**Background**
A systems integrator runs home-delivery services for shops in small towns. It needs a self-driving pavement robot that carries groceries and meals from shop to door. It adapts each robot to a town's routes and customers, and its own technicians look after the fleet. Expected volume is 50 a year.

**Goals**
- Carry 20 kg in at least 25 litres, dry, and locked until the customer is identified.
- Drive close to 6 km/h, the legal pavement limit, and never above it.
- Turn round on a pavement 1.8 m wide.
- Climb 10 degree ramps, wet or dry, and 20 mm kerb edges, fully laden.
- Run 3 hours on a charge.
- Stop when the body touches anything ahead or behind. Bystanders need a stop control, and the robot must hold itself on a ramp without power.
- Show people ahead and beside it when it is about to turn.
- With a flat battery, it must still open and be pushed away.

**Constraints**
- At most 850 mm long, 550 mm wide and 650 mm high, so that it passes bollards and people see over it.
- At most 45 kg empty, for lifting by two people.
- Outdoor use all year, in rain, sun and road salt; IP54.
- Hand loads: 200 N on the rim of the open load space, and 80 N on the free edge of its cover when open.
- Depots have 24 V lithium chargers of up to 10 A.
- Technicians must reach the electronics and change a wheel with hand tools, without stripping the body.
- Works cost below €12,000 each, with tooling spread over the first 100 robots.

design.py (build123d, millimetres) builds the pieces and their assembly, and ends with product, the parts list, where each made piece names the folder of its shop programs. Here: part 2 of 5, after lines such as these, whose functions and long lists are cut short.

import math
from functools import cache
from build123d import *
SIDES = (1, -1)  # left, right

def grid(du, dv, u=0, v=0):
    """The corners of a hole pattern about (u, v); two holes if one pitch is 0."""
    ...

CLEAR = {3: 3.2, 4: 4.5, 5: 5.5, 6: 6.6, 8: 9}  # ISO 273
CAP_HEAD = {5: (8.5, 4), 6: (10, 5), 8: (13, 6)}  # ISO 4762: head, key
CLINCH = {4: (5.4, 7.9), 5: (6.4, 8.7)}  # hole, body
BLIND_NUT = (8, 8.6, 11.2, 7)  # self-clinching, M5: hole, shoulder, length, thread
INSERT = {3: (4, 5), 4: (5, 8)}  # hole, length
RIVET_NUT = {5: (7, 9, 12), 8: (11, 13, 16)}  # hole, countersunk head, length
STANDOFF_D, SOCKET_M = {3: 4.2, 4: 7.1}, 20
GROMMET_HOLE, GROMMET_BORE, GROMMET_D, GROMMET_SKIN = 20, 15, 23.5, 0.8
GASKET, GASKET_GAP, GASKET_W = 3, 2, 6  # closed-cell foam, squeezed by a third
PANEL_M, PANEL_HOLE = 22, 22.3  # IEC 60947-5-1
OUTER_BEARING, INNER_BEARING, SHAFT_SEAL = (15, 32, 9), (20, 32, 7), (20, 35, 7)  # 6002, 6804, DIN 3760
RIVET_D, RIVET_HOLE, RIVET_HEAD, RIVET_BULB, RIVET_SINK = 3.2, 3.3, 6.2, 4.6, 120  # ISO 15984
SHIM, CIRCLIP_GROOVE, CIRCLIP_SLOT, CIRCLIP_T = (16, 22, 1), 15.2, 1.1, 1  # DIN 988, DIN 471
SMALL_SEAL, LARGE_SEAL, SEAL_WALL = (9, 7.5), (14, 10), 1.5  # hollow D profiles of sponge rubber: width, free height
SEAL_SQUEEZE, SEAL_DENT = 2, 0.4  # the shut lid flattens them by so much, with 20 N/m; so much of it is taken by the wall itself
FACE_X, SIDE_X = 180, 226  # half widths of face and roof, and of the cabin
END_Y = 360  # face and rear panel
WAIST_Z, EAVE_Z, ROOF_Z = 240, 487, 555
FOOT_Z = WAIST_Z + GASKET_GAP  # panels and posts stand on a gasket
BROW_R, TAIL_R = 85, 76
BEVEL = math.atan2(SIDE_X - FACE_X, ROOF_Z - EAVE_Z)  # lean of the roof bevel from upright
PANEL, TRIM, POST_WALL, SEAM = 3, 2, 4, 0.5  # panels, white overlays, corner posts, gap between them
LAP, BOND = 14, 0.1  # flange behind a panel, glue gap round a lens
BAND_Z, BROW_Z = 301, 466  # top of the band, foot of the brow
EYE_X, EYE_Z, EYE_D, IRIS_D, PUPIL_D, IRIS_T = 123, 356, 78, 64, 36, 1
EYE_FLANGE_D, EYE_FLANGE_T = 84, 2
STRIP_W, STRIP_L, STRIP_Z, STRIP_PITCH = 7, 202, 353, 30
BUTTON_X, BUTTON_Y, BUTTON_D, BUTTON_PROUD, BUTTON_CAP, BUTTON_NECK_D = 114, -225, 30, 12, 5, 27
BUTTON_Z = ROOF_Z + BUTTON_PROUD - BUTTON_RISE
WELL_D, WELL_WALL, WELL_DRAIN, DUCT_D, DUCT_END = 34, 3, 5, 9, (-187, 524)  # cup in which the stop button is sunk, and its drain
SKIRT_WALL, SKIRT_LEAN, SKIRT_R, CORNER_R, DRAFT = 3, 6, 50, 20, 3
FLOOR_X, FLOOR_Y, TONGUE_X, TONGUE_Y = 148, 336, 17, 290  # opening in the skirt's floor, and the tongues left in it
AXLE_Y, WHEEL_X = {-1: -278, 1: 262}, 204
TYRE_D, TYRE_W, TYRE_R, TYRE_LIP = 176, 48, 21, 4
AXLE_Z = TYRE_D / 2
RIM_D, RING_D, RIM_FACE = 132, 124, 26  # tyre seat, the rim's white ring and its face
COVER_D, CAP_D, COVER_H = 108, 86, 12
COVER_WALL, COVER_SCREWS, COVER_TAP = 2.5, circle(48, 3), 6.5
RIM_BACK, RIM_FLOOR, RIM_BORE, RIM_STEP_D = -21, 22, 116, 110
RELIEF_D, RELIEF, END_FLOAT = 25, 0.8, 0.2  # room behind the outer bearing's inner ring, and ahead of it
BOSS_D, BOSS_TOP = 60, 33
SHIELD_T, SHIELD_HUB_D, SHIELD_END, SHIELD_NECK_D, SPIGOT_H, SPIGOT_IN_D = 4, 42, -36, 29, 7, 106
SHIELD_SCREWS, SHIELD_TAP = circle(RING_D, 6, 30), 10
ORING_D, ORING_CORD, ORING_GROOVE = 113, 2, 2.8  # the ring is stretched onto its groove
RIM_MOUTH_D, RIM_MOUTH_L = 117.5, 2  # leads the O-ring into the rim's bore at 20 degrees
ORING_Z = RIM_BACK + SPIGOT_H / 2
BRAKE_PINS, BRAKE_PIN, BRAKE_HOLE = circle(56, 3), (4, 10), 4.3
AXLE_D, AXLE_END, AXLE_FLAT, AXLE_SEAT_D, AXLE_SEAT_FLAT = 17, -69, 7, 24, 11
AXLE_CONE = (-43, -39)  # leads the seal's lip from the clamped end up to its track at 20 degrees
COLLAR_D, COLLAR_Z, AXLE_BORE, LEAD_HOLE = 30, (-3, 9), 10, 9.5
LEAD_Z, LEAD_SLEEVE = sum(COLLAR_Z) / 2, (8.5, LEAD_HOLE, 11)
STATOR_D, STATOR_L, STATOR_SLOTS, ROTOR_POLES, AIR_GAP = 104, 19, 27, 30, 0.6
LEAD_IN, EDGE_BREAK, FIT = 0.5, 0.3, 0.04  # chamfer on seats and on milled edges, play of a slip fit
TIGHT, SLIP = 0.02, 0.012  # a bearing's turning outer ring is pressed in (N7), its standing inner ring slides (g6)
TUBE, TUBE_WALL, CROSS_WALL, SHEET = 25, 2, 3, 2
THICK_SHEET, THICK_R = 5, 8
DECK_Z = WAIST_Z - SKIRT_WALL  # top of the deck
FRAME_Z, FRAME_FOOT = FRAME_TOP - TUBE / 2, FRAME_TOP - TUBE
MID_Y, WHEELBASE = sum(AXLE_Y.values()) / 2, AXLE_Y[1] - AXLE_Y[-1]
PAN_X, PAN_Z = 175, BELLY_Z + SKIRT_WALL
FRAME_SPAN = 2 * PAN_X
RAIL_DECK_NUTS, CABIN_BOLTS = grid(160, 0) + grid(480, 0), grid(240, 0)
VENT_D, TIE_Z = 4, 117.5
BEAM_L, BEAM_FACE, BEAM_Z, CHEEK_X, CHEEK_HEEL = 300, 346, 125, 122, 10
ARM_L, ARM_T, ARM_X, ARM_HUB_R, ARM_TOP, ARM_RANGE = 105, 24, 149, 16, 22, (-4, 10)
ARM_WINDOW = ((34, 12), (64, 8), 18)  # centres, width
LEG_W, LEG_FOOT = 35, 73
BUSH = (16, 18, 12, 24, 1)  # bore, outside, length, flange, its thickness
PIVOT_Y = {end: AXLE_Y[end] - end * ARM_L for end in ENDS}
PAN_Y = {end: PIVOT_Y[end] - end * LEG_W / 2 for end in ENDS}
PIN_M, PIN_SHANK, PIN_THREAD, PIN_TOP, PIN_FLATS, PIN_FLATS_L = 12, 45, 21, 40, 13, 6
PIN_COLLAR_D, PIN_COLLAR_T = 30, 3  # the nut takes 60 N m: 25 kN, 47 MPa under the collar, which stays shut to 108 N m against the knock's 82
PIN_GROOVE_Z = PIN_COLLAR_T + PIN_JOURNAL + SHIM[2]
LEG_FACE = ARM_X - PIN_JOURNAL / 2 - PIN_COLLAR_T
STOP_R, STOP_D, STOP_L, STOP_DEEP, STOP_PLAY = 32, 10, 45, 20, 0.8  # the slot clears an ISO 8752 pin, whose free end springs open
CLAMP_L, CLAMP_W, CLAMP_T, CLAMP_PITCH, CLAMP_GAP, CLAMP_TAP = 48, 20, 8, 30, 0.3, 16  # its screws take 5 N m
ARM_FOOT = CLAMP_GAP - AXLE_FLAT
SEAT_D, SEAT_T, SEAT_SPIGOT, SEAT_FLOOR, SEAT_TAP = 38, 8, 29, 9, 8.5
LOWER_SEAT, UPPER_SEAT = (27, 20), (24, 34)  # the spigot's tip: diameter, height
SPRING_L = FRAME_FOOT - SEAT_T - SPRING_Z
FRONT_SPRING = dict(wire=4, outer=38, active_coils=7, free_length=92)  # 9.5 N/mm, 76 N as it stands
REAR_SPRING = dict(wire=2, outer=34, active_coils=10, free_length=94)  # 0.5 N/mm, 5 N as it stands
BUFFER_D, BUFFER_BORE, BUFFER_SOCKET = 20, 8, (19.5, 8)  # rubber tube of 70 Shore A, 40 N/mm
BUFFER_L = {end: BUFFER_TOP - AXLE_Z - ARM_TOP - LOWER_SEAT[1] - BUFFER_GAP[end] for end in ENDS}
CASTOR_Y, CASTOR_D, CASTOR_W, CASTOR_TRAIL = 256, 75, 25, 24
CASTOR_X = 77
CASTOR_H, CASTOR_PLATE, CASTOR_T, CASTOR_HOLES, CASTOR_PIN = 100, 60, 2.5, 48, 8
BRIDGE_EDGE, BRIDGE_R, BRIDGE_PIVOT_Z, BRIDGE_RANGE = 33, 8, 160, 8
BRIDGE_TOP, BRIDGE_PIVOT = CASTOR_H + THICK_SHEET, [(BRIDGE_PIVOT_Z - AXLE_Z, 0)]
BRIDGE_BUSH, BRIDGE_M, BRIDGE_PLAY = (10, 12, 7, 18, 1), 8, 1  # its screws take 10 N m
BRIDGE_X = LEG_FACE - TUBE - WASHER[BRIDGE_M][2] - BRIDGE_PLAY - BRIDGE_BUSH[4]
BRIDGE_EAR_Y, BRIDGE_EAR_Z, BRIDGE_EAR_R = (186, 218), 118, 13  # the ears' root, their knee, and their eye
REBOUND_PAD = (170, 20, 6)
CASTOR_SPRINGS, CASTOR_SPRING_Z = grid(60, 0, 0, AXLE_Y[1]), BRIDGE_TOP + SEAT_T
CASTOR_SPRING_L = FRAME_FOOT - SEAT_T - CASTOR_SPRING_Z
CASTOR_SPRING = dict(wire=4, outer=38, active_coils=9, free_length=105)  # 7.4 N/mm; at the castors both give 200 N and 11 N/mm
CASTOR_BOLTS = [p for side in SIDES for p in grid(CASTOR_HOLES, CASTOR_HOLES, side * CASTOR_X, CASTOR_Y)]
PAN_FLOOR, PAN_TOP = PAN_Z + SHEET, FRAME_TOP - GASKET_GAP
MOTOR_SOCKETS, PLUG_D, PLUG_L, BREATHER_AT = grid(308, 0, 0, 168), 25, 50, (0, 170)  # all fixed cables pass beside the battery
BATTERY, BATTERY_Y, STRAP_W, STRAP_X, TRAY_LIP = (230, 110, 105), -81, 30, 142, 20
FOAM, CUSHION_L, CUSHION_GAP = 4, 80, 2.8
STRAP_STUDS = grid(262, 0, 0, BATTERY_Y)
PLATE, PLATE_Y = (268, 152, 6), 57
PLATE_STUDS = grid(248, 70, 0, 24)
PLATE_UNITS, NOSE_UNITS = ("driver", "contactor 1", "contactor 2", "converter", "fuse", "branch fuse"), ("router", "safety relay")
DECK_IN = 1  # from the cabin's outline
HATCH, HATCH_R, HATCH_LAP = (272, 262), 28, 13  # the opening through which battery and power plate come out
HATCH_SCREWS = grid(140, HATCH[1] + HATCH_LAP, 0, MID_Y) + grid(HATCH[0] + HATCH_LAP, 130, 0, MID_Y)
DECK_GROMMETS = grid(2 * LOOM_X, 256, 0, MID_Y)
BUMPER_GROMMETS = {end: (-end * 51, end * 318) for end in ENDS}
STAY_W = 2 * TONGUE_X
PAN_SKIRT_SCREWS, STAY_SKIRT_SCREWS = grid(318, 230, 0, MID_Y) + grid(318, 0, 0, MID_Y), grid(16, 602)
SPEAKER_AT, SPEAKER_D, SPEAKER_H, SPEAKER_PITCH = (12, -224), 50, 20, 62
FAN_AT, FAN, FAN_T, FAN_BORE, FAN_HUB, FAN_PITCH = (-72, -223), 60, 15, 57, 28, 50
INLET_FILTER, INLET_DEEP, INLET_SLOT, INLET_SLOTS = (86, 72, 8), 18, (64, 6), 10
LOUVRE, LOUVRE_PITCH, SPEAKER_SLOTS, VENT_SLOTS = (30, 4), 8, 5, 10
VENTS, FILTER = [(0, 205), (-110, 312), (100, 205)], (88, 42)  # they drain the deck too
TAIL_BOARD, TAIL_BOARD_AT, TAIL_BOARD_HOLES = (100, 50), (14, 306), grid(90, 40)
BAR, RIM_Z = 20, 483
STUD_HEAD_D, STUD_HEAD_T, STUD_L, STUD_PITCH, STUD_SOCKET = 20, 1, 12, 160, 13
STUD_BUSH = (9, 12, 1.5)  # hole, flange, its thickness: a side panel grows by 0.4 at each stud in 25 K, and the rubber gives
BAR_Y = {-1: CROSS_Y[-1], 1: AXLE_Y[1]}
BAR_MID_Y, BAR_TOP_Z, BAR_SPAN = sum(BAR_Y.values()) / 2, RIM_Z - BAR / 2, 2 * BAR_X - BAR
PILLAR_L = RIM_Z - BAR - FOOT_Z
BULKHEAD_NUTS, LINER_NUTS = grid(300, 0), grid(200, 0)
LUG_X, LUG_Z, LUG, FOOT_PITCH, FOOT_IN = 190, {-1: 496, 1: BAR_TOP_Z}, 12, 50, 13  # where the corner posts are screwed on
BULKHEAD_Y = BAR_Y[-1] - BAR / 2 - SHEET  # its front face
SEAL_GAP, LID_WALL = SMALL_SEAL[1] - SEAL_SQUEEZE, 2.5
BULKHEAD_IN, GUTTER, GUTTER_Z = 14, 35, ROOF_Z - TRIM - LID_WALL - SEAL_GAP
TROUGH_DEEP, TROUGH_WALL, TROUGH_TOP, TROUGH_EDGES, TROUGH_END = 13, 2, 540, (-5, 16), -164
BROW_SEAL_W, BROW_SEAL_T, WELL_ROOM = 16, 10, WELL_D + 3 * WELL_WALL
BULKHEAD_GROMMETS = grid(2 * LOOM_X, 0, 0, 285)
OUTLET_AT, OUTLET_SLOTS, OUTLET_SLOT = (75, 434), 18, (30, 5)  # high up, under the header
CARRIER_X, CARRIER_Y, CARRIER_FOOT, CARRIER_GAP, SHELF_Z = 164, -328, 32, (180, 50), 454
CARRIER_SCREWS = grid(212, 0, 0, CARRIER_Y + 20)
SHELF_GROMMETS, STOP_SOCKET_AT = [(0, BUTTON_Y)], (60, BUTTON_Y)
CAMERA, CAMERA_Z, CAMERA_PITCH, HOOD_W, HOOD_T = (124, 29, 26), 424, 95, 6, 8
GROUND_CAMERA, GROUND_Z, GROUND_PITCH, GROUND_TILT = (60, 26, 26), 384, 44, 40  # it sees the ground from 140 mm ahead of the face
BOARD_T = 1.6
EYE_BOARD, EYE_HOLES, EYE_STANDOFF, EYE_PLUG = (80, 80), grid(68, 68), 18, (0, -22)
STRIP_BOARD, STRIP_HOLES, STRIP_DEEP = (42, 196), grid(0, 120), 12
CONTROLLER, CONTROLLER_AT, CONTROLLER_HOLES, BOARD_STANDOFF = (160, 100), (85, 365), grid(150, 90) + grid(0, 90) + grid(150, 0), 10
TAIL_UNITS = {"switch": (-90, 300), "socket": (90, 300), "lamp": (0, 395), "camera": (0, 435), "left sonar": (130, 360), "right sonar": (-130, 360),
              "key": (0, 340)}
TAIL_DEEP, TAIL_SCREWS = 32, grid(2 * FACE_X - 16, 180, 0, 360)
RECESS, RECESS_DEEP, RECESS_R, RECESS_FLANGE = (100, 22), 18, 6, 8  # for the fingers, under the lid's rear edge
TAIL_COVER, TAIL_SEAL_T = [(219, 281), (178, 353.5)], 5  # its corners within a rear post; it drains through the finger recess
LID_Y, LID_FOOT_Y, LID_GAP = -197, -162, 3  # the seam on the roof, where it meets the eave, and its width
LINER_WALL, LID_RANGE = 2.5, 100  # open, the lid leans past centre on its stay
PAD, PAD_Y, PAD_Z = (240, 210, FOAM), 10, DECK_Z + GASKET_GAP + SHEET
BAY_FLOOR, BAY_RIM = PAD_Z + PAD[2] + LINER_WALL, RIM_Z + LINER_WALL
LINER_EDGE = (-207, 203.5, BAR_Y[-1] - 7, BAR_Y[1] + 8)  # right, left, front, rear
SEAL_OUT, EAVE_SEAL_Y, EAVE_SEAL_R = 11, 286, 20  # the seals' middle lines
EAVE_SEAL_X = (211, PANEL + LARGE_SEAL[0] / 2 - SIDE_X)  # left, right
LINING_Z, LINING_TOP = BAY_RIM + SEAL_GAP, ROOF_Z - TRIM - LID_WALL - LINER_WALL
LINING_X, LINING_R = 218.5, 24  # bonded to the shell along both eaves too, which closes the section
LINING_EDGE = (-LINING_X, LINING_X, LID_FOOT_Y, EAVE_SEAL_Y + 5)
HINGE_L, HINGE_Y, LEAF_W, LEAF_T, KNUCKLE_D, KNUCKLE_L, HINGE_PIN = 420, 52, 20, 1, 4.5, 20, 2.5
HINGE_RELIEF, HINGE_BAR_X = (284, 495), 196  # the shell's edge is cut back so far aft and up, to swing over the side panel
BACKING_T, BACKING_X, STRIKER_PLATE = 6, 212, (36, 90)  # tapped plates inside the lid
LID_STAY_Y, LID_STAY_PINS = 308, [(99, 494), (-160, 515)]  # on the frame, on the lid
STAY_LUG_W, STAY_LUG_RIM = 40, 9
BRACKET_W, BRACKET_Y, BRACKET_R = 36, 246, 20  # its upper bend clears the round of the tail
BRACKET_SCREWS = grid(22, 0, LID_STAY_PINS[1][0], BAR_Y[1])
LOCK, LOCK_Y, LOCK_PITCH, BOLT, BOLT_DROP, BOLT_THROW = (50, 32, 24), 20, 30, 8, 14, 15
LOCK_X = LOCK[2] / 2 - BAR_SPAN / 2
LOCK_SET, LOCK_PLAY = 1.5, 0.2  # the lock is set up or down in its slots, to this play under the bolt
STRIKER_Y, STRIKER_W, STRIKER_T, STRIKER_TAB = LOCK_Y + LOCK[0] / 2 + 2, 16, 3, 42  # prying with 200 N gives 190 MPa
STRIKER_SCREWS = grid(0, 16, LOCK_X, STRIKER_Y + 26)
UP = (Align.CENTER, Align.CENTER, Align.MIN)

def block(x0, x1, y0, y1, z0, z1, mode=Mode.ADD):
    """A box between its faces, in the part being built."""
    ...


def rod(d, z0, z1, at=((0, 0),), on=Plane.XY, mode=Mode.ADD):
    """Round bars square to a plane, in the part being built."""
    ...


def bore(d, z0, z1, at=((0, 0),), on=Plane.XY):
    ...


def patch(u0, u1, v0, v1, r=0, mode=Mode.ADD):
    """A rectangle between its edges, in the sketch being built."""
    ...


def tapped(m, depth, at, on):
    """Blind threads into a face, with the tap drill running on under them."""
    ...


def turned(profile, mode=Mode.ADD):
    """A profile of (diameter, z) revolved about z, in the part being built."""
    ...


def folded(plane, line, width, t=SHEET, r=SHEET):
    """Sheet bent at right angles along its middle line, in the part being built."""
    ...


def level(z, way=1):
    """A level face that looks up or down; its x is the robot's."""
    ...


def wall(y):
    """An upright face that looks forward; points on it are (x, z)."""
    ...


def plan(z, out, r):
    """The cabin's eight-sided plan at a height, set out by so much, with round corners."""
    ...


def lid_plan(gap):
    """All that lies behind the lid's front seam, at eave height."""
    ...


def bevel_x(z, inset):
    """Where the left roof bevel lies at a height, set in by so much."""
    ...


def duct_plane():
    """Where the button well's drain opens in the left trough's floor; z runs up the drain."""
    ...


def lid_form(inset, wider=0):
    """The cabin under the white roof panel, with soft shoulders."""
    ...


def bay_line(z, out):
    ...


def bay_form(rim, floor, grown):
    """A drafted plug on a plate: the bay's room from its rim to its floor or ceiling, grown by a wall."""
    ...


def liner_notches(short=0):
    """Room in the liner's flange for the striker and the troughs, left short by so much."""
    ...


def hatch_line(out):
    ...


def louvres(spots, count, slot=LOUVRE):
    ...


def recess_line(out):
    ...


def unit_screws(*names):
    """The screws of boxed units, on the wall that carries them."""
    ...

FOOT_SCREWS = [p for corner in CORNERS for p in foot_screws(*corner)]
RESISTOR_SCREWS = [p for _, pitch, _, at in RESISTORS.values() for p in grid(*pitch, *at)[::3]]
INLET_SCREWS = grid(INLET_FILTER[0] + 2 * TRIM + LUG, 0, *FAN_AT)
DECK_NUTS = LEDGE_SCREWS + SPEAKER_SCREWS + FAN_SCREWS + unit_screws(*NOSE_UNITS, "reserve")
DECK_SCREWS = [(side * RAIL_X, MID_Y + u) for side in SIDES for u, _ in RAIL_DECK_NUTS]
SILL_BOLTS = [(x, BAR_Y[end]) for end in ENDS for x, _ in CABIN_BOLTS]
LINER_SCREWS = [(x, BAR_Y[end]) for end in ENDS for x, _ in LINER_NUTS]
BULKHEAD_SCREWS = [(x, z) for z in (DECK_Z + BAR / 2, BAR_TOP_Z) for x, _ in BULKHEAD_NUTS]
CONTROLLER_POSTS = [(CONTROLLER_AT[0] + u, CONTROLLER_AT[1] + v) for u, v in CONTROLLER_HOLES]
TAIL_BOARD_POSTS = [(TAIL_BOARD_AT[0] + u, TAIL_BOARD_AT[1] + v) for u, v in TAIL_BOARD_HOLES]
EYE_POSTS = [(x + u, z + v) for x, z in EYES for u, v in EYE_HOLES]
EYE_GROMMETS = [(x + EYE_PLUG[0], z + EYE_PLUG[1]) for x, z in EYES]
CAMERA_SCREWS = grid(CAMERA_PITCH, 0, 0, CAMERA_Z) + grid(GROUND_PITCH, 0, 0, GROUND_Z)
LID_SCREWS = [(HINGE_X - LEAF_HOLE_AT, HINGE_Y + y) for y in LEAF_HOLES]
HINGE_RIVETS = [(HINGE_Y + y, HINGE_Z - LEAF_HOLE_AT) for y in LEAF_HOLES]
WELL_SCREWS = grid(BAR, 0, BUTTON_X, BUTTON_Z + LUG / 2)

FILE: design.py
def make_band():
    with BuildPart() as band:
        with BuildSketch():
            patch(-FACE_X, FACE_X, WAIST_Z + SEAM, BAND_Z, 1)
        extrude(amount=TRIM)
    return band.part


def make_rear_panel():
    with BuildPart() as panel:
        block(-FACE_X, FACE_X, FOOT_Z, EAVE_Z, 0, PANEL)
        extrude(recess_line(0), amount=PANEL, mode=Mode.SUBTRACT)
        bore(PANEL_HOLE, 0, PANEL, TAIL_UNITS.values())
        bore(CLEAR[5], 0, PANEL, TAIL_SCREWS)
    return panel.part


def make_finger_recess():
    with BuildPart() as cup:
        extrude(recess_line(RECESS_FLANGE), amount=TRIM)
        extrude(recess_line(TRIM), amount=RECESS_DEEP + TRIM)
        extrude(recess_line(0), amount=RECESS_DEEP, mode=Mode.SUBTRACT)
        block(-FACE_X, FACE_X, RIM_Z - SHEET - SEAM, ROOF_Z, 0, 2 * RECESS_DEEP, Mode.SUBTRACT)  # it ends under the tail cover
    return cup.part


def make_eye_lens():
    with BuildPart() as lens:
        rod(EYE_D - 2 * BOND, -PANEL, 0)
        rod(EYE_FLANGE_D, -PANEL - EYE_FLANGE_T, -PANEL)
        turned([(PUPIL_D, 0), (PUPIL_D, -IRIS_T), (IRIS_D, -IRIS_T), (IRIS_D, 0)], Mode.SUBTRACT)
    return lens.part


def make_iris():
    """A grey filter between the eye's ring and its pupil."""
    return make_ring(PUPIL_D + 2 * BOND, IRIS_D - 2 * BOND, IRIS_T)


@cache
def make_strip_lens():
    with BuildPart() as lens:
        with BuildSketch():
            SlotOverall(STRIP_L - 2 * BOND, STRIP_W - 2 * BOND, rotation=90)
        extrude(amount=-POST_WALL)
    return lens.part


def make_button_well():
    top, back = ROOF_Z - PANEL - BUTTON_Z, BULKHEAD_Y - BUTTON_Y
    drain = Plane(duct_plane().origin - (BUTTON_X, BUTTON_Y, BUTTON_Z), z_dir=duct_plane().z_dir)
    with BuildPart() as well:
        rod(DUCT_D, -DUCT_D, drain.origin.length - WELL_D / 3, on=drain)  # leads rain into the left post's trough
        split(bisect_by=Plane(drain.origin, z_dir=(math.cos(BEVEL), 0, math.sin(BEVEL))), keep=Keep.BOTTOM)
        rod(WELL_D + 2 * WELL_WALL, -WELL_WALL, top)
        block(-WELL_D / 2, WELL_D / 2, 0, back, -WELL_WALL, LUG)
        bore(WELL_D, 0, top)
        bore(WELL_D, -LAP, -WELL_WALL)  # the nut's seat
        bore(PANEL_HOLE, -WELL_WALL, 0)
        bore(INSERT[4][0], 0, INSERT[4][1] + 2, grid(BAR, 0, 0, LUG / 2), wall(back))
        bore(WELL_DRAIN, -DUCT_D, drain.origin.length - BUTTON_D / 2, on=drain)
    return well.part


# ======== Lid and cargo bay

def make_lid_shell():
    with BuildPart() as shell:
        add(lid_form(0))
        add(lid_form(LID_WALL), mode=Mode.SUBTRACT)
        extrude(lid_plan(LID_GAP), amount=ROOF_Z, mode=Mode.INTERSECT)
        block(FACE_X, 2 * SIDE_X, -END_Y, HINGE_RELIEF[0], EAVE_Z, HINGE_RELIEF[1], Mode.SUBTRACT)
    return shell.part


def make_lid_panel():
    with BuildPart() as panel:
        with BuildSketch():
            patch(1 - FACE_X, FACE_X - 1, LID_Y + LID_GAP, END_Y - TAIL_R, PANEL)
        extrude(amount=TRIM)
    return panel.part


def bay_shell(rim, floor, edge):
    """A formed tub with its flange, in the part being built."""
    add(bay_form(rim, floor, LINER_WALL))
    add(bay_form(rim, floor, 0), mode=Mode.SUBTRACT)
    block(*edge, 0, ROOF_Z, Mode.INTERSECT)


def make_liner():
    with BuildPart() as liner:
        bay_shell(BAY_RIM, BAY_FLOOR, LINER_EDGE)
        extrude(liner_notches(), amount=ROOF_Z, mode=Mode.SUBTRACT)
        bore(CLEAR[6], RIM_Z, BAY_RIM, LINER_SCREWS)
    return liner.part


def lining_outline():
    with BuildSketch() as outline:
        patch(*LINING_EDGE)
        fillet(outline.vertices().group_by(Axis.Y)[-1], LINING_R)
    return outline.sketch


def make_lid_lining():
    with BuildPart() as lining:
        bay_shell(LINING_Z, LINING_TOP, LINING_EDGE)
        extrude(lining_outline(), amount=ROOF_Z, mode=Mode.INTERSECT)
        bore(CLEAR[5], RIM_Z, ROOF_Z, LID_SCREWS)
        bore(CLEAR[4], RIM_Z, ROOF_Z, STRIKER_SCREWS + BRACKET_SCREWS)
    return lining.part


def hollow_seal(size, path):
    """A D profile that stands on a level path, as the shut lid flattens it."""
    with BuildPart() as seal:
        with BuildSketch(Plane(path @ 0, x_dir=Vector(0, 0, 1).cross(path % 0), z_dir=path % 0)) as section:
            patch(-size[0] / 2, size[0] / 2, 0, size[1] - SEAL_SQUEEZE + SEAL_DENT)
            fillet(section.vertices().group_by(Axis.Y)[-1], size[0] / 3)
            offset(amount=-SEAL_WALL, mode=Mode.SUBTRACT)
        sweep(path=path)
    return seal.part


def make_bay_seal():
    return hollow_seal(SMALL_SEAL, bay_line(0, SEAL_OUT).wire())


def make_seam_seal():
    """Bears on the lid behind its front seam."""
    with BuildLine() as path:
        Line((-FACE_X, 0), (FACE_X, 0))
    return hollow_seal(SMALL_SEAL, path.wire())


def make_eave_seal():
    """Shuts the gap under the lid from trough to trough. What drips through the hinge runs aft beside it, onto the tail cover."""
    left, right = EAVE_SEAL_X
    with BuildLine() as path:
        FilletPolyline((left, TROUGH_END), (left, EAVE_SEAL_Y), (right, EAVE_SEAL_Y), (right, TROUGH_END), radius=EAVE_SEAL_R)
    return hollow_seal(LARGE_SEAL, path.wire())


def foam_pad(length, width, thickness, r):
    with BuildPart() as pad:
        with BuildSketch():
            RectangleRounded(length, width, r)
        extrude(amount=thickness)
    return pad.part


def make_liner_pad():
    return foam_pad(*PAD, CORNER_R)


def make_strap_cushion():
    return foam_pad(STRAP_W, CUSHION_L, FOAM, SHEET)


def make_vent_filter():
    return foam_pad(*FILTER, FOAM, SHEET)


def make_inlet_filter():
    """Cut oversize, so that no air passes round it."""
    length, width, thickness = INLET_FILTER
    return foam_pad(length + 2 * SEAM, width + 2 * SEAM, thickness, SHEET + SEAM)


def make_filter_tray():
    """Holds the inlet filter under the deck, and comes off from below after two screws."""
    length, width, _ = INLET_FILTER
    ears = grid(length + 2 * TRIM + LUG, 0)
    with BuildPart() as tray:
        with BuildSketch():
            RectangleRounded(length + 2 * TRIM, width + 2 * TRIM, SHEET + TRIM)
        extrude(amount=-INLET_DEEP)
        with BuildSketch():
            SlotCenterPoint((0, 0), ears[0], LUG)
        extrude(amount=-PANEL)
        with BuildSketch():
            RectangleRounded(length, width, SHEET)
        extrude(amount=TRIM - INLET_DEEP, mode=Mode.SUBTRACT)
        extrude(louvres([(0, 0)], INLET_SLOTS, INLET_SLOT), amount=-INLET_DEEP, mode=Mode.SUBTRACT)
        bore(CLEAR[4], -PANEL, 0, ears)
    return tray.part


def make_tail_seal():
    """Lies between the tail cover's edge and the rear panel, on each side of the finger recess."""
    return foam_pad(FACE_X - LAP - RECESS[0] / 2, GASKET_W, TAIL_SEAL_T, 1)


def make_camera_hood():
    """Closes the gap between the stereo camera and the face against the light of the eyes."""
    with BuildPart() as hood:
        with BuildSketch():
            SlotOverall(CAMERA[0] + 2 * HOOD_W, CAMERA[1] + 2 * HOOD_W)
            SlotOverall(*CAMERA[:2], mode=Mode.SUBTRACT)
        extrude(amount=HOOD_T)
    return hood.part


def make_brow_seal():
    """The front wall of the gutter under the lid's seam, from post to post."""
    with BuildPart() as seal:
        with BuildSketch():
            patch(-FACE_X - SEAM, FACE_X + SEAM, LID_Y - BROW_SEAL_W, LID_Y, 1)
        extrude(amount=BROW_SEAL_T)
        bore(WELL_ROOM, 0, BROW_SEAL_T, [(BUTTON_X, BUTTON_Y)])
    return seal.part


def make_hatch_seal():
    with BuildPart() as seal:
        extrude(hatch_line(HATCH_LAP) - hatch_line(0), amount=GASKET)
        bore(STANDOFF_D[4] + 2 * BOND, 0, GASKET, HATCH_SCREWS)
    return seal.part


def make_pan_seal():
    with BuildPart() as seal:
        with BuildSketch():
            for inset, mode in ((0, Mode.ADD), (GASKET_W, Mode.SUBTRACT)):
                patch(inset - PAN_X, PAN_X - inset, PAN_Y[-1] + inset, PAN_Y[1] - inset, 1, mode)
        extrude(amount=GASKET)
    return seal.part


HINGE_BAR = [(HINGE_BAR_X, 0), *[(bevel_x(LINING_Z + LINER_WALL + z, LID_WALL + BOND), z) for z in (0, BACKING_T)], (HINGE_BAR_X, BACKING_T)]


def make_hinge_bar():
    """Takes the hinge's screws; it is bonded onto the lining, and by its bevel to the shell."""
    with BuildPart() as bar:
        with BuildSketch(wall(HINGE_Y)):
            Polygon(*HINGE_BAR, align=None)
        extrude(amount=HINGE_L / 2, both=True)
        bore(3, 0, BACKING_T, LID_SCREWS)
    return bar.part


def stay_bracket(pin, front, underside, width):
    """An angle whose upright takes an eye of the lid stay, in the part being built."""
    y, z = LID_STAY_Y - THICK_SHEET / 2, underside + THICK_SHEET / 2
    folded(Plane.YZ.offset(pin[0]), [(front, z), (y, z), (y, pin[1] + STAY_LUG_RIM)], width, THICK_SHEET, THICK_R)


def make_lid_stay_lug(drilled=True):
    """Welded to the rear header, and all round where it rises through the tail cover."""
    with BuildPart() as lug:
        stay_bracket(LID_STAY_PINS[0], BAR_Y[1] + BAR / 2, RIM_Z - BAR + TUBE_WALL, STAY_LUG_W)
        if drilled:
            bore(6, 0, THICK_SHEET, LID_STAY_PINS[:1], wall(LID_STAY_Y))
    return lug.part


def make_lid_bracket(drilled=True):
    """A channel between the lid's two skins: its foot is fast to the lining, and its top is bonded under the shell's roof."""
    (x, z), y, top = LID_STAY_PINS[1], LID_STAY_Y - THICK_SHEET / 2, ROOF_Z - TRIM - LID_WALL - BOND - THICK_SHEET / 2
    with BuildPart() as bracket:
        stay_bracket((x, z), BRACKET_Y, LINING_Z + LINER_WALL, BRACKET_W)
        folded(Plane.YZ.offset(x), [(y, z), (y, top), (BRACKET_Y, top)], BRACKET_W, THICK_SHEET, BRACKET_R)
        if drilled:
            bore(6, 0, THICK_SHEET, LID_STAY_PINS[1:], wall(LID_STAY_Y))
            bore(4, RIM_Z, z, BRACKET_SCREWS)
    return bracket.part


def make_striker_plate():
    with BuildPart() as plate:
        with BuildSketch():
            with Locations((STRIKER_PLATE[0] / 2 - BACKING_X, STRIKER_Y + STRIKER_TAB / 4)):
                RectangleRounded(*STRIKER_PLATE, PANEL)
        extrude(amount=BACKING_T)
        bore(4, 0, BACKING_T, STRIKER_SCREWS)
    return plate.part


def make_striker():
    y, z, bolt_z = STRIKER_Y + STRIKER_T / 2, LINING_Z - STRIKER_T / 2, BAR_TOP_Z - BOLT_DROP
    with BuildPart() as striker:
        folded(Plane.YZ.offset(LOCK_X), [(y, bolt_z - BOLT - 2), (y, z), (STRIKER_Y + STRIKER_TAB, z)], STRIKER_W, STRIKER_T, 2 * STRIKER_T)
        with Locations((LOCK_X, y, bolt_z - BOLT / 2 - LOCK_PLAY)):
            Box(BOLT + 2, STRIKER_T, BOLT + 2 * LOCK_SET, align=UP, mode=Mode.SUBTRACT)
        bore(CLEAR[4], RIM_Z, LINING_Z, STRIKER_SCREWS)
    return striker.part


# ======== Frames: square tubes along x

TOP, BOTTOM, OUTER, INNER = level(0), level(0, -1), wall(0), Plane((0, 0, 0), x_dir=(1, 0, 0), z_dir=(0, 1, 0))


def square_tube(size, length, thickness=TUBE_WALL):
    Box(length, size, size)
    Box(length, size - 2 * thickness, size - 2 * thickness, mode=Mode.SUBTRACT)


def nut_holes(size, m, at, face):
    """Countersunk holes for rivet nuts through one wall of the tube being built."""
    hole, head, _ = RIVET_NUT[m]
    with Locations(*[face.offset(size / 2).location * Pos(u, v) for u, v in at]):
        CounterSinkHole(hole / 2, head / 2, size / 2, 90)


def make_side_rail():
    with BuildPart() as rail:
        square_tube(TUBE, WHEELBASE + TUBE)
        nut_holes(TUBE, 5, RAIL_DECK_NUTS, TOP)
    return rail.part


def make_end_tube():
    with BuildPart() as tube:
        square_tube(TUBE, FRAME_SPAN)
        nut_holes(TUBE, 5, grid(2 * ARM_X, 0), BOTTOM)
    return tube.part


def make_rear_end_tube():
    with BuildPart() as tube:
        add(make_end_tube())
        nut_holes(TUBE, 8, CABIN_BOLTS, TOP)
        nut_holes(TUBE, 5, [(x, 0) for x, _ in CASTOR_SPRINGS], BOTTOM)
    return tube.part


def make_cross_tube():
    with BuildPart() as tube:
        square_tube(TUBE, FRAME_SPAN, CROSS_WALL)
        nut_holes(TUBE, 8, CABIN_BOLTS, TOP)
    return tube.part


def make_tie_tube():
    with BuildPart() as tube:
        square_tube(TUBE, 2 * (LEG_FACE - TUBE))
        bore(VENT_D, 0, TUBE, on=OUTER)
    return tube.part


def make_leg():
    """A solid bar that hangs from a cross tube and carries a swing arm's pin on its outer face."""
    with BuildPart() as leg:
        block(LEG_FOOT - AXLE_Z, FRAME_FOOT - AXLE_Z, -LEG_W / 2, LEG_W / 2, -TUBE, 0)
        CounterSinkHole(PIN_M / 2, PIN_M / 2 + LEAD_IN, TUBE, 90)
        with Locations((STOP_R, 0)):
            CounterSinkHole(STOP_D / 2, STOP_D / 2 + LEAD_IN, STOP_DEEP, 90)
    return leg.part


def make_rear_leg():
    """Carries the castor bridge's pivot too."""
    with BuildPart() as leg:
        add(make_leg())
        bore(BRIDGE_M, -TUBE, 0, BRIDGE_PIVOT)
    return leg.part


def make_bumper_beam():
    with BuildPart() as tube:
        square_tube(TUBE, BEAM_L)
    return tube.part


def make_bumper_cheek():
    """Hangs a bumper beam under either end tube."""
    near, far, back, top = AXLE_Y[1] - TUBE / 2, TUBE / 2 - AXLE_Y[-1], BEAM_FACE - TUBE, BEAM_Z + TUBE / 2
    with BuildPart() as cheek:
        with BuildSketch():
            Polygon((near, FRAME_FOOT), (back - CHEEK_HEEL, top - TUBE), (back, top - TUBE), (back, top), (BEAM_FACE, top), (far, FRAME_FOOT), align=None)
        extrude(amount=THICK_SHEET / 2, both=True)
    return cheek.part


def make_sill():
    with BuildPart() as tube:
        square_tube(BAR, BAR_SPAN)
        bore(CLEAR[8], 0, BAR, CABIN_BOLTS, BOTTOM)
        bore(CAP_HEAD[8][0] + 1, 0, BAR, CABIN_BOLTS, TOP)  # the heads pass, and bear on the lower wall
        nut_holes(BAR, 5, BULKHEAD_NUTS, OUTER)
    return tube.part


def make_header():
    with BuildPart() as tube:
        square_tube(BAR, BAR_SPAN)
        nut_holes(BAR, 5, BULKHEAD_NUTS, OUTER)
        nut_holes(BAR, 5, LINER_NUTS, TOP)
        bore(CLEAR[4], -BAR, BAR, grid(2 * LUG_X, 0), OUTER)
    return tube.part


def make_pillar():
    with BuildPart() as tube:
        square_tube(BAR, PILLAR_L)
        bore(STUD_BUSH[0], 0, BAR, grid(STUD_PITCH, 0), TOP)
        bore(STUD_SOCKET, 0, BAR, grid(STUD_PITCH, 0), BOTTOM)  # bushes and nuts pass, and bear on the outer wall
    return tube.part


def make_hinge_rail():
    with BuildPart() as tube:
        square_tube(BAR, BAR_Y[1] - BAR_Y[-1] + BAR)
        bore(RIVET_HOLE, 0, BAR, [(y - BAR_MID_Y, z - BAR_TOP_Z) for y, z in HINGE_RIVETS], OUTER)
    return tube.part


def make_lock_rail():
    with BuildPart() as tube:
        square_tube(BAR, BAR_Y[1] - BAR_Y[-1] + BAR)
        nut_holes(BAR, 5, grid(LOCK_PITCH, 0, BAR_MID_Y - LOCK_Y), INNER)
    return tube.part


# ======== Sheet metal

def make_belly_pan():
    z, top, bend, length = PAN_Z + SHEET / 2, PAN_TOP, 2 * SHEET + SEAM, PAN_Y[1] - PAN_Y[-1]
    x, y0, y1, wing = PAN_X - SHEET / 2, PAN_Y[-1] + SHEET / 2, PAN_Y[1] - SHEET / 2, SHEET + 0.3
    with BuildPart() as pan:
        folded(wall(MID_Y), [(-x, top), (-x, z), (x, z), (x, top)], length - 2 * bend)
        folded(Plane.YZ, [(y0, top), (y0, z), (y1, z), (y1, top)], 2 * (PAN_X - bend))
        for way in SIDES:  # the walls reach into the corners, which are welded tight down through the bend reliefs
            block(way * PAN_X, way * (PAN_X - SHEET), PAN_Y[-1] + wing, PAN_Y[1] - wing, PAN_Z + bend, top)
            block(wing - PAN_X, PAN_X - wing, PAN_Y[way], PAN_Y[way] - way * SHEET, PAN_Z + bend, top)
        bore(SOCKET_M + 0.3, 0, END_Y, MOTOR_SOCKETS, wall(0))
        bore(SOCKET_M + 0.3, -END_Y, 0, [BREATHER_AT], wall(0))
        bore(BLIND_NUT[0], PAN_Z, PAN_FLOOR, PAN_SKIRT_SCREWS)  # blind nuts and flush studs keep the floor tight
        bore(5, PAN_Z, PAN_FLOOR, STRAP_STUDS + PLATE_STUDS)
    return pan.part


def make_battery_tray():
    y = (BATTERY[1] + SHEET) / 2 + SHEET
    with BuildPart() as tray:
        folded(Plane.YZ, [(-y, TRAY_LIP), (-y, SHEET / 2), (y, SHEET / 2), (y, TRAY_LIP)], 2 * STRAP_X)
        bore(CLEAR[5], 0, SHEET, [(x, 0) for x, _ in STRAP_STUDS])
    return tray.part


def make_battery_strap():
    x, z = (BATTERY[0] + SHEET) / 2 + CUSHION_GAP, SHEET / 2
    half = [(STRAP_X, z), (x, z), (x, BATTERY[2] + z)]
    with BuildPart() as strap:
        folded(Plane.XZ, half + [(-u, v) for u, v in reversed(half)], STRAP_W)
        bore(CLEAR[5] + SEAM, 0, SHEET, [(u, 0) for u, _ in STRAP_STUDS])
    return strap.part


def make_power_plate():
    """Carries the power units, and spreads their heat into the pan."""
    with BuildPart() as plate:
        with BuildSketch():
            with Locations((0, PLATE_Y)):
                RectangleRounded(*PLATE[:2], PLATE[2])
        extrude(amount=PLATE[2])
        bore(4, 0, PLATE[2], unit_screws(*PLATE_UNITS))
        bore(3, 0, PLATE[2], RESISTOR_SCREWS)
        bore(CLEAR[5], 0, PLATE[2], PLATE_STUDS)
    return plate.part


def make_deck():
    with BuildPart() as deck:
        with BuildSketch():
            add(plan(0, -DECK_IN, CORNER_R))
            add(hatch_line(0), mode=Mode.SUBTRACT)
            add(louvres([SPEAKER_AT], SPEAKER_SLOTS) + louvres(VENTS, VENT_SLOTS), mode=Mode.SUBTRACT)
        extrude(amount=SHEET)
        bore(FAN_BORE, 0, SHEET, [FAN_AT])
        bore(CLEAR[5], 0, SHEET, DECK_SCREWS)
        bore(CLEAR[8], 0, SHEET, SILL_BOLTS)
        bore(CLEAR[4], 0, SHEET, FOOT_SCREWS + CARRIER_SCREWS)
        bore(CLINCH[4][0], 0, SHEET, DECK_NUTS + INLET_SCREWS)
        bore(STANDOFF_D[4], 0, SHEET, HATCH_SCREWS)
        bore(STANDOFF_D[3], 0, SHEET, TAIL_BOARD_POSTS)
        bore(GROMMET_HOLE, 0, SHEET, [*DECK_GROMMETS, *BUMPER_GROMMETS.values()])
    return deck.part


def make_hatch():
    with BuildPart() as hatch:
        extrude(hatch_line(HATCH_LAP), amount=SHEET)
        bore(CLEAR[4], 0, SHEET, HATCH_SCREWS)
    return hatch.part


def make_skirt_stay(drilled=True):
    """Hangs from a bumper beam, and holds the tongue of the skirt's floor."""
    y, z = BEAM_FACE - TUBE - THICK_SHEET / 2, PAN_Z + THICK_SHEET / 2
    with BuildPart() as stay:
        folded(Plane.YZ, [(TONGUE_Y + SHEET, z), (y, z), (y, BEAM_Z + TUBE / 2)], STAY_W, THICK_SHEET, THICK_R)
        if drilled:
            bore(CLINCH[5][0], PAN_Z, PAN_Z + THICK_SHEET, STAY_SKIRT_SCREWS)
    return stay.part

def make_bulkhead():
    y, top, x = BULKHEAD_Y + SHEET / 2, GUTTER_Z - SHEET / 2, bevel_x(EAVE_Z, BULKHEAD_IN)
    half = [(x, 0), (x, EAVE_Z), (FACE_X, EAVE_Z + (x - FACE_X) / math.tan(BEVEL)), (FACE_X, ROOF_Z)]
    front = wall(BULKHEAD_Y)
    with BuildPart() as bulkhead:
        folded(Plane.YZ, [(y, WAIST_Z + SEAM), (y, top), (y - GUTTER, top)], 2 * SIDE_X)  # the flange lies under the lid's seam
        with BuildSketch(Plane.XZ):
            Polygon(*half, *[(-u, z) for u, z in reversed(half)], align=None)
        extrude(amount=END_Y, mode=Mode.INTERSECT)
        bore(CLEAR[5], -SHEET, 0, BULKHEAD_SCREWS, front)
        bore(CLEAR[4], -SHEET, 0, grid(2 * LUG_X, 0, 0, LUG_Z[-1]) + WELL_SCREWS, front)
        bore(CLINCH[4][0], -SHEET, 0, unit_screws("computer"), front)
        bore(STANDOFF_D[3], -SHEET, 0, CONTROLLER_POSTS, front)
        bore(GROMMET_HOLE, -SHEET, 0, BULKHEAD_GROMMETS, front)
        extrude(front * louvres([OUTLET_AT], OUTLET_SLOTS, OUTLET_SLOT), amount=-SHEET, mode=Mode.SUBTRACT)
        bore(WELL_ROOM, EAVE_Z, ROOF_Z, [(BUTTON_X, BUTTON_Y)])
    return bulkhead.part


def make_face_carrier():
    """Holds eyes and cameras; its shelf is the antennas' ground plate."""
    y, back, low, high = CARRIER_Y + SHEET / 2, BULKHEAD_Y - SHEET / 2, DECK_Z + SHEET / 2, SHELF_Z - SHEET / 2
    front = wall(CARRIER_Y)
    with BuildPart() as carrier:
        folded(Plane.YZ, [(CARRIER_Y + CARRIER_FOOT, low), (y, low), (y, high), (back, high), (back, RIM_Z)], 2 * CARRIER_X)
        with BuildSketch(front):
            patch(-CARRIER_GAP[0] / 2, CARRIER_GAP[0] / 2, 0, DECK_Z + CARRIER_GAP[1], LAP)
        extrude(amount=-CARRIER_FOOT, mode=Mode.SUBTRACT)
        bore(STANDOFF_D[3], -SHEET, 0, EYE_POSTS, front)
        bore(GROMMET_HOLE, -SHEET, 0, EYE_GROMMETS + [(0, CAMERA_Z), (0, GROUND_Z)], front)
        bore(CLEAR[4], -SHEET, 0, CAMERA_SCREWS, front)
        bore(CLINCH[4][0], DECK_Z, WAIST_Z, CARRIER_SCREWS)
        bore(GROMMET_HOLE, EYE_Z, SHELF_Z, SHELF_GROMMETS)
        bore(SOCKET_M + 0.3, EYE_Z, SHELF_Z, [STOP_SOCKET_AT])
        bore(CLEAR[6], 0, SHEET, BULKHEAD_SCREWS[2:], wall(BULKHEAD_Y))
    return carrier.part


def make_tail_cover():
    """Roofs the fittings of the rear panel. Its notch overhangs the finger recess."""
    half = [(TAIL_COVER[0][0], BAR_Y[1] + BAR / 2), *TAIL_COVER]
    with BuildPart() as cover:
        with BuildSketch():
            Polygon(*half, *[(-x, y) for x, y in reversed(half)], align=None)
            patch(TRIM - RECESS[0] / 2, RECESS[0] / 2 - TRIM, END_Y - PANEL - RECESS_DEEP + TRIM, 2 * END_Y, RECESS_R, Mode.SUBTRACT)
            with Locations((LID_STAY_PINS[0][0], LID_STAY_Y - THICK_SHEET / 2)):
                Rectangle(STAY_LUG_W + 2 * BOND, THICK_SHEET + 2 * BOND, mode=Mode.SUBTRACT)
        extrude(amount=SHEET)
    return cover.part


# ======== Suspension

def arm_outline():
    """A swing arm from the side: the pivot is the origin, the axle lies on +x."""
    near, far, lean = ARM_L - CLAMP_L / 2, ARM_L + CLAMP_L / 2, math.radians(ARM_RANGE[1])
    back = [((y * math.sin(lean) - ARM_HUB_R) / math.cos(lean), y) for y in (STOP_R + LAP, -ARM_HUB_R)]  # upright at full bump
    with BuildSketch() as outline:
        Polygon(*back, (ARM_HUB_R, -ARM_HUB_R), (near - LAP, ARM_FOOT), (far, ARM_FOOT), (far, ARM_TOP), (near, ARM_TOP),
                (ARM_HUB_R, STOP_R + LAP), align=None)
        fillet(outline.vertices().filter_by_position(Axis.X, -far, near + 1), ARM_HUB_R)
        fillet(outline.vertices().group_by(Axis.X)[-1], 2)
        with Locations((ARM_L, -ARM_HUB_R / 2)):
            SlotCenterToCenter(ARM_HUB_R - BOND, AXLE_D + BOND, rotation=90, mode=Mode.SUBTRACT)  # the axle's seat
    return outline.sketch


def arm_slots():
    """The slot whose ends meet the stop pin, and a window."""
    slack = math.degrees(STOP_PLAY / STOP_R)
    a, b, width = Vector(ARM_WINDOW[0]), Vector(ARM_WINDOW[1]), ARM_WINDOW[2]
    with BuildSketch() as slots:
        with BuildLine(mode=Mode.PRIVATE):
            way = CenterArc((0, 0), STOP_R, 90 - ARM_RANGE[1] + slack, ARM_RANGE[1] - ARM_RANGE[0] - 2 * slack)
        SlotArc(way, STOP_D + 2 * STOP_PLAY)
        SlotCenterPoint((a + b) / 2, b, width)
    return slots.sketch


def make_swing_arm():
    with BuildPart() as arm:
        extrude(arm_outline() - arm_slots(), amount=ARM_T / 2, both=True)
        chamfer(arm.faces().filter_by(Plane.XY).edges(), EDGE_BREAK)
        with Locations(level(ARM_T / 2), level(-ARM_T / 2, -1)):
            CounterSinkHole(BUSH[1] / 2, BUSH[1] / 2 + LEAD_IN, ARM_T, 90)
        tapped(6, CLAMP_TAP, grid(CLAMP_PITCH, 0, ARM_L), wall(ARM_FOOT))
        tapped(5, SEAT_TAP, [(ARM_L, 0)], INNER.offset(ARM_TOP))
    return arm.part


def make_axle_clamp():
    """Bears on the axle's flat, and so takes the motor's torque."""
    with BuildPart() as clamp:
        with BuildSketch():
            RectangleRounded(CLAMP_L, CLAMP_W, PANEL)
        extrude(amount=CLAMP_T)
        bore(CLEAR[6], 0, CLAMP_T, grid(CLAMP_PITCH, 0))
    return clamp.part


def bridge_ears():
    """The castor bridge's ears from the side: they reach forward over the tie tube."""
    (front, back), pivot = BRIDGE_EAR_Y, Vector(PIVOT_Y[1], BRIDGE_PIVOT_Z)
    knees = [Vector(y, BRIDGE_EAR_Z) - pivot for y in (back, front)]
    rim = [pivot + knee.normalized().rotate(Axis.Z, way * math.degrees(math.acos(BRIDGE_EAR_R / knee.length))) * BRIDGE_EAR_R for knee, way in zip(knees, SIDES)]
    with BuildSketch(Plane.YZ) as outline:
        Polygon((front, 0), (back, 0), (back, BRIDGE_EAR_Z), *rim, (front, BRIDGE_EAR_Z), align=None)
        with Locations(pivot):
            Circle(BRIDGE_EAR_R)
    return outline.sketch


def make_castor_bridge(drilled=True):
    """Swings on two ears between the rear legs; its front lip meets the rebound pad."""
    t, near, back, lip = THICK_SHEET, CASTOR_Y - BRIDGE_EDGE, CASTOR_Y + BRIDGE_EDGE, PAN_Y[1] + TUBE + REBOUND_PAD[2]
    x, z = BRIDGE_X - t / 2, CASTOR_H + t / 2
    with BuildPart() as bridge:
        folded(Plane.XZ, [(-x, FRAME_FOOT), (-x, z), (x, z), (x, FRAME_FOOT)], 2 * END_Y, t, THICK_R)
        extrude(bridge_ears(), amount=SIDE_X, both=True, mode=Mode.INTERSECT)
        folded(Plane.YZ, [(lip + t / 2, TIE_Z + TUBE / 2), (lip + t / 2, z), (near, z)], REBOUND_PAD[0], t, THICK_R)
        with BuildSketch(level(CASTOR_H)):
            patch(-CASTOR_X - BRIDGE_EDGE, CASTOR_X + BRIDGE_EDGE, near, back, BRIDGE_R)
        extrude(amount=t)
        bore(CLEAR[6], CASTOR_H, BRIDGE_TOP, CASTOR_BOLTS)
        if drilled:
            bore(5, CASTOR_H, BRIDGE_TOP, CASTOR_SPRINGS)
            with Locations(*[flank(side * BRIDGE_X, side).location * Pos(side * PIVOT_Y[1], BRIDGE_PIVOT_Z) for side in SIDES]):
                CounterSinkHole(BRIDGE_BUSH[1] / 2, BRIDGE_BUSH[1] / 2 + LEAD_IN, t, 90)
    return bridge.part


def make_rebound_pad():
    return foam_pad(*REBOUND_PAD, SHEET)


def journal(d, start, end):
    """The profile of an outside diameter, with a lead-in at its start."""
    return [(d - 2 * LEAD_IN, start), (d, start + math.copysign(LEAD_IN, end - start)), (d, end)]


def socket(d, start, end):
    """The profile of a bore, with a lead-in at its mouth."""
    return [(d + 2 * LEAD_IN, start), *journal(d, start, end)[1:]]


PIN_INBOARD = [(PIN_M - 2.4, -PIN_SHANK), (PIN_M, 1.2 - PIN_SHANK), (PIN_M, 0), *journal(PIN_COLLAR_D, 0, PIN_COLLAR_T)]
PIN_OUTBOARD = journal(BUSH[0] - FIT, PIN_TOP, PIN_COLLAR_T)


def make_pivot_pin():
    """Its nut draws the collar onto the leg, and leaves the arm's end play alone."""
    with BuildPart() as pin:
        turned([(0, -PIN_SHANK), *PIN_INBOARD, *reversed(PIN_OUTBOARD), (0, PIN_TOP)])
        with Locations((0, 0, PIN_GROOVE_Z)):
            add(make_ring(CIRCLIP_GROOVE, PIN_COLLAR_D, CIRCLIP_SLOT), mode=Mode.SUBTRACT)
        for side in SIDES:
            block(side * PIN_FLATS / 2, side * BUSH[0], -BUSH[0], BUSH[0], PIN_TOP - PIN_FLATS_L, PIN_TOP, Mode.SUBTRACT)
    return pin.part


def seat_profile(tip):
    return [tip, (SEAT_SPIGOT, SEAT_T + 4), (SEAT_SPIGOT, SEAT_T), (SEAT_D, SEAT_T), (SEAT_D, 0)]


def spring_seat(tip):
    """A collar and a spigot for a coil spring, in the part being built."""
    turned([(0, tip[1]), *seat_profile(tip), (0, 0)])
    bore(CLEAR[5], 0, tip[1])
    bore(CLEAR[8], SEAT_FLOOR, tip[1])  # for the screw's head


def make_lower_spring_seat():
    with BuildPart() as seat:
        spring_seat(LOWER_SEAT)
    return seat.part


BUFFER_SEAT = socket(BUFFER_SOCKET[0], UPPER_SEAT[1], UPPER_SEAT[1] - BUFFER_SOCKET[1])


def make_upper_spring_seat():
    with BuildPart() as seat:
        spring_seat(UPPER_SEAT)
        turned([(0, UPPER_SEAT[1]), *BUFFER_SEAT, (0, BUFFER_SEAT[-1][1])], Mode.SUBTRACT)
    return seat.part


def make_front_buffer():
    return make_ring(BUFFER_BORE, BUFFER_D, BUFFER_L[-1])


def make_rear_buffer():
    return make_ring(BUFFER_BORE, BUFFER_D, BUFFER_L[1])


def make_front_spring():
    return make_ring(FRONT_SPRING["outer"] - 2 * FRONT_SPRING["wire"], FRONT_SPRING["outer"], SPRING_L)


def make_rear_spring():
    return make_ring(REAR_SPRING["outer"] - 2 * REAR_SPRING["wire"], REAR_SPRING["outer"], SPRING_L)


def make_castor_spring():
    return make_ring(CASTOR_SPRING["outer"] - 2 * CASTOR_SPRING["wire"], CASTOR_SPRING["outer"], CASTOR_SPRING_L)


# ======== Wheels: all four share the hub shell. Each profile runs from the end at which the tool enters.

AXLE_TIP, AXLE_SHOULDER = RIM_FLOOR + OUTER_BEARING[2], RIM_FLOOR - END_FLOAT
SHIELD_BACK, SHIELD_D, SPIGOT_TOP = RIM_BACK - SHIELD_T, RIM_D - 0.6, RIM_BACK + SPIGOT_H
RIM_INSIDE = [(RIM_MOUTH_D, RIM_BACK), (RIM_BORE, RIM_BACK + RIM_MOUTH_L), (RIM_BORE, STATOR_L), (RIM_STEP_D, STATOR_L), (RIM_STEP_D, RIM_FLOOR),
              *socket(OUTER_BEARING[1] - TIGHT, RIM_FLOOR, AXLE_TIP), (RELIEF_D, AXLE_TIP)]
RIM_SEAT = journal(RIM_D, RIM_BACK, TYRE_W / 2 - TYRE_LIP)
RIM_FRONT = journal(BOSS_D, BOSS_TOP, RIM_FACE) + journal(RING_D, RIM_FACE, TYRE_W / 2 - TYRE_LIP)
SHIELD_HUB = journal(SHIELD_HUB_D, SHIELD_END, SHIELD_BACK) + journal(SHIELD_D, SHIELD_BACK, RIM_BACK)
SHIELD_SEAL = [*socket(SHAFT_SEAL[1], SHIELD_END, SHIELD_END + SHAFT_SEAL[2]), (SHIELD_NECK_D, SHIELD_END + SHAFT_SEAL[2])]
SHIELD_SPIGOT = journal(RIM_BORE - FIT, SPIGOT_TOP, RIM_BACK)
SHIELD_INSIDE = [(SPIGOT_IN_D, SPIGOT_TOP), (SPIGOT_IN_D, RIM_BACK), *socket(INNER_BEARING[1] - TIGHT, RIM_BACK, RIM_BACK - INNER_BEARING[2]),
                 (SHIELD_NECK_D, RIM_BACK - INNER_BEARING[2])]
AXLE_INBOARD = [*journal(AXLE_D, AXLE_END, AXLE_CONE[0]), (INNER_BEARING[0] - SLIP, AXLE_CONE[1]), (INNER_BEARING[0] - SLIP, RIM_BACK),
                *journal(AXLE_SEAT_D - FIT, RIM_BACK, COLLAR_Z[0])]
AXLE_OUTBOARD = journal(OUTER_BEARING[0] - SLIP, AXLE_TIP, AXLE_SHOULDER) + journal(AXLE_SEAT_D - FIT, AXLE_SHOULDER, COLLAR_Z[1])


def make_tyre():
    with BuildPart() as tread:
        Cylinder(TYRE_D / 2, TYRE_W)
        fillet(tread.edges().filter_by(GeomType.CIRCLE), TYRE_R)
        bore(RIM_D, -TYRE_W, TYRE_W / 2 - TYRE_LIP)
        bore(RING_D, 0, TYRE_W)
    return tread.part


def make_rim():
    with BuildPart() as rim:
        turned([*RIM_INSIDE, (RELIEF_D, AXLE_TIP + RELIEF), (0, AXLE_TIP + RELIEF), (0, BOSS_TOP), *RIM_FRONT, *reversed(RIM_SEAT)])
        tapped(4, SHIELD_TAP, SHIELD_SCREWS, level(RIM_BACK, -1))
        tapped(4, COVER_TAP, COVER_SCREWS, level(BOSS_TOP))
    return rim.part


def make_hub_shield():
    """Closes the rim on the inboard side, and holds the inner bearing and the shaft seal."""
    with BuildPart() as shield:
        turned([*SHIELD_HUB, *reversed(SHIELD_SPIGOT), *SHIELD_INSIDE, *reversed(SHIELD_SEAL)])
        with Locations((0, 0, ORING_Z - ORING_GROOVE / 2)):
            add(make_ring(ORING_D, RIM_D, ORING_GROOVE), mode=Mode.SUBTRACT)
        bore(CLEAR[4], SHIELD_BACK, RIM_BACK, SHIELD_SCREWS)
        bore(BRAKE_PIN[0], SHIELD_BACK, RIM_BACK, BRAKE_PINS)
    return shield.part


def make_wheel_cover():
    boss = BOSS_TOP - RIM_FACE
    with BuildPart() as cover:
        Cone(COVER_D / 2, CAP_D / 2, COVER_H, align=UP)
        bore(BOSS_D + SEAM, 0, boss)
        hollow = BOSS_D + SEAM + 2 * COVER_WALL
        turned([(hollow, 0), (COVER_D - 3 * COVER_WALL, 0), (CAP_D - COVER_WALL, COVER_H - COVER_WALL), (hollow, COVER_H - COVER_WALL)], Mode.SUBTRACT)
        with Locations(*[(x, y, COVER_H) for x, y in COVER_SCREWS]):
            CounterBoreHole(CLEAR[4] / 2, CLEAR[8] / 2, COVER_H - boss - COVER_WALL)
    return cover.part


def make_wheel_cap():
    """Hides the cover's screws."""
    with BuildPart() as cap:
        rod(CAP_D, 0, TRIM)
    return cap.part


@cache
def make_idler_axle():
    z = ARM_X - WHEEL_X
    with BuildPart() as axle:
        turned([(0, AXLE_END), *AXLE_INBOARD, *reversed(AXLE_OUTBOARD), (0, AXLE_TIP)])
        block(AXLE_FLAT, COLLAR_D, -COLLAR_D, COLLAR_D, z - CLAMP_W / 2 - BOND, z + CLAMP_W / 2 + BOND, Mode.SUBTRACT)
    return axle.part


def make_motor_axle():
    with BuildPart() as axle:
        add(make_idler_axle())
        block(AXLE_SEAT_FLAT, COLLAR_D, -COLLAR_D, COLLAR_D, RIM_BACK, RIM_FLOOR, Mode.SUBTRACT)  # keys brake and stator
        rod(COLLAR_D, *COLLAR_Z)
        bore(AXLE_BORE, AXLE_END, COLLAR_Z[1])  # the cable's way
        bore(LEAD_HOLE, 0, COLLAR_D, [(0, LEAD_Z)], Plane.YZ)
    return axle.part


# ======== Circuit boards

def bare_board(size, holes):
    with BuildPart() as board:
        Box(*size, BOARD_T, align=UP)
        bore(CLEAR[3], 0, BOARD_T, holes)
    return board.part


def make_controller_board():
    return bare_board(CONTROLLER, CONTROLLER_HOLES)


def make_tail_board():
    return bare_board(TAIL_BOARD, TAIL_BOARD_HOLES)


def make_eye_board():
    return bare_board(EYE_BOARD, EYE_HOLES)


def make_strip_board():
    return bare_board(STRIP_BOARD, STRIP_HOLES)


# ======== Bought units, to their outside sizes

def keyed_bore(z0, z1):
    """The axle's seat with its flat, through the part being built."""
    with BuildSketch(level(z0)) as hole:
        Circle(AXLE_SEAT_D / 2)
        patch(AXLE_SEAT_FLAT + FIT, COLLAR_D, -COLLAR_D, COLLAR_D, mode=Mode.SUBTRACT)
    extrude(hole.sketch, amount=z1 - z0, mode=Mode.SUBTRACT)
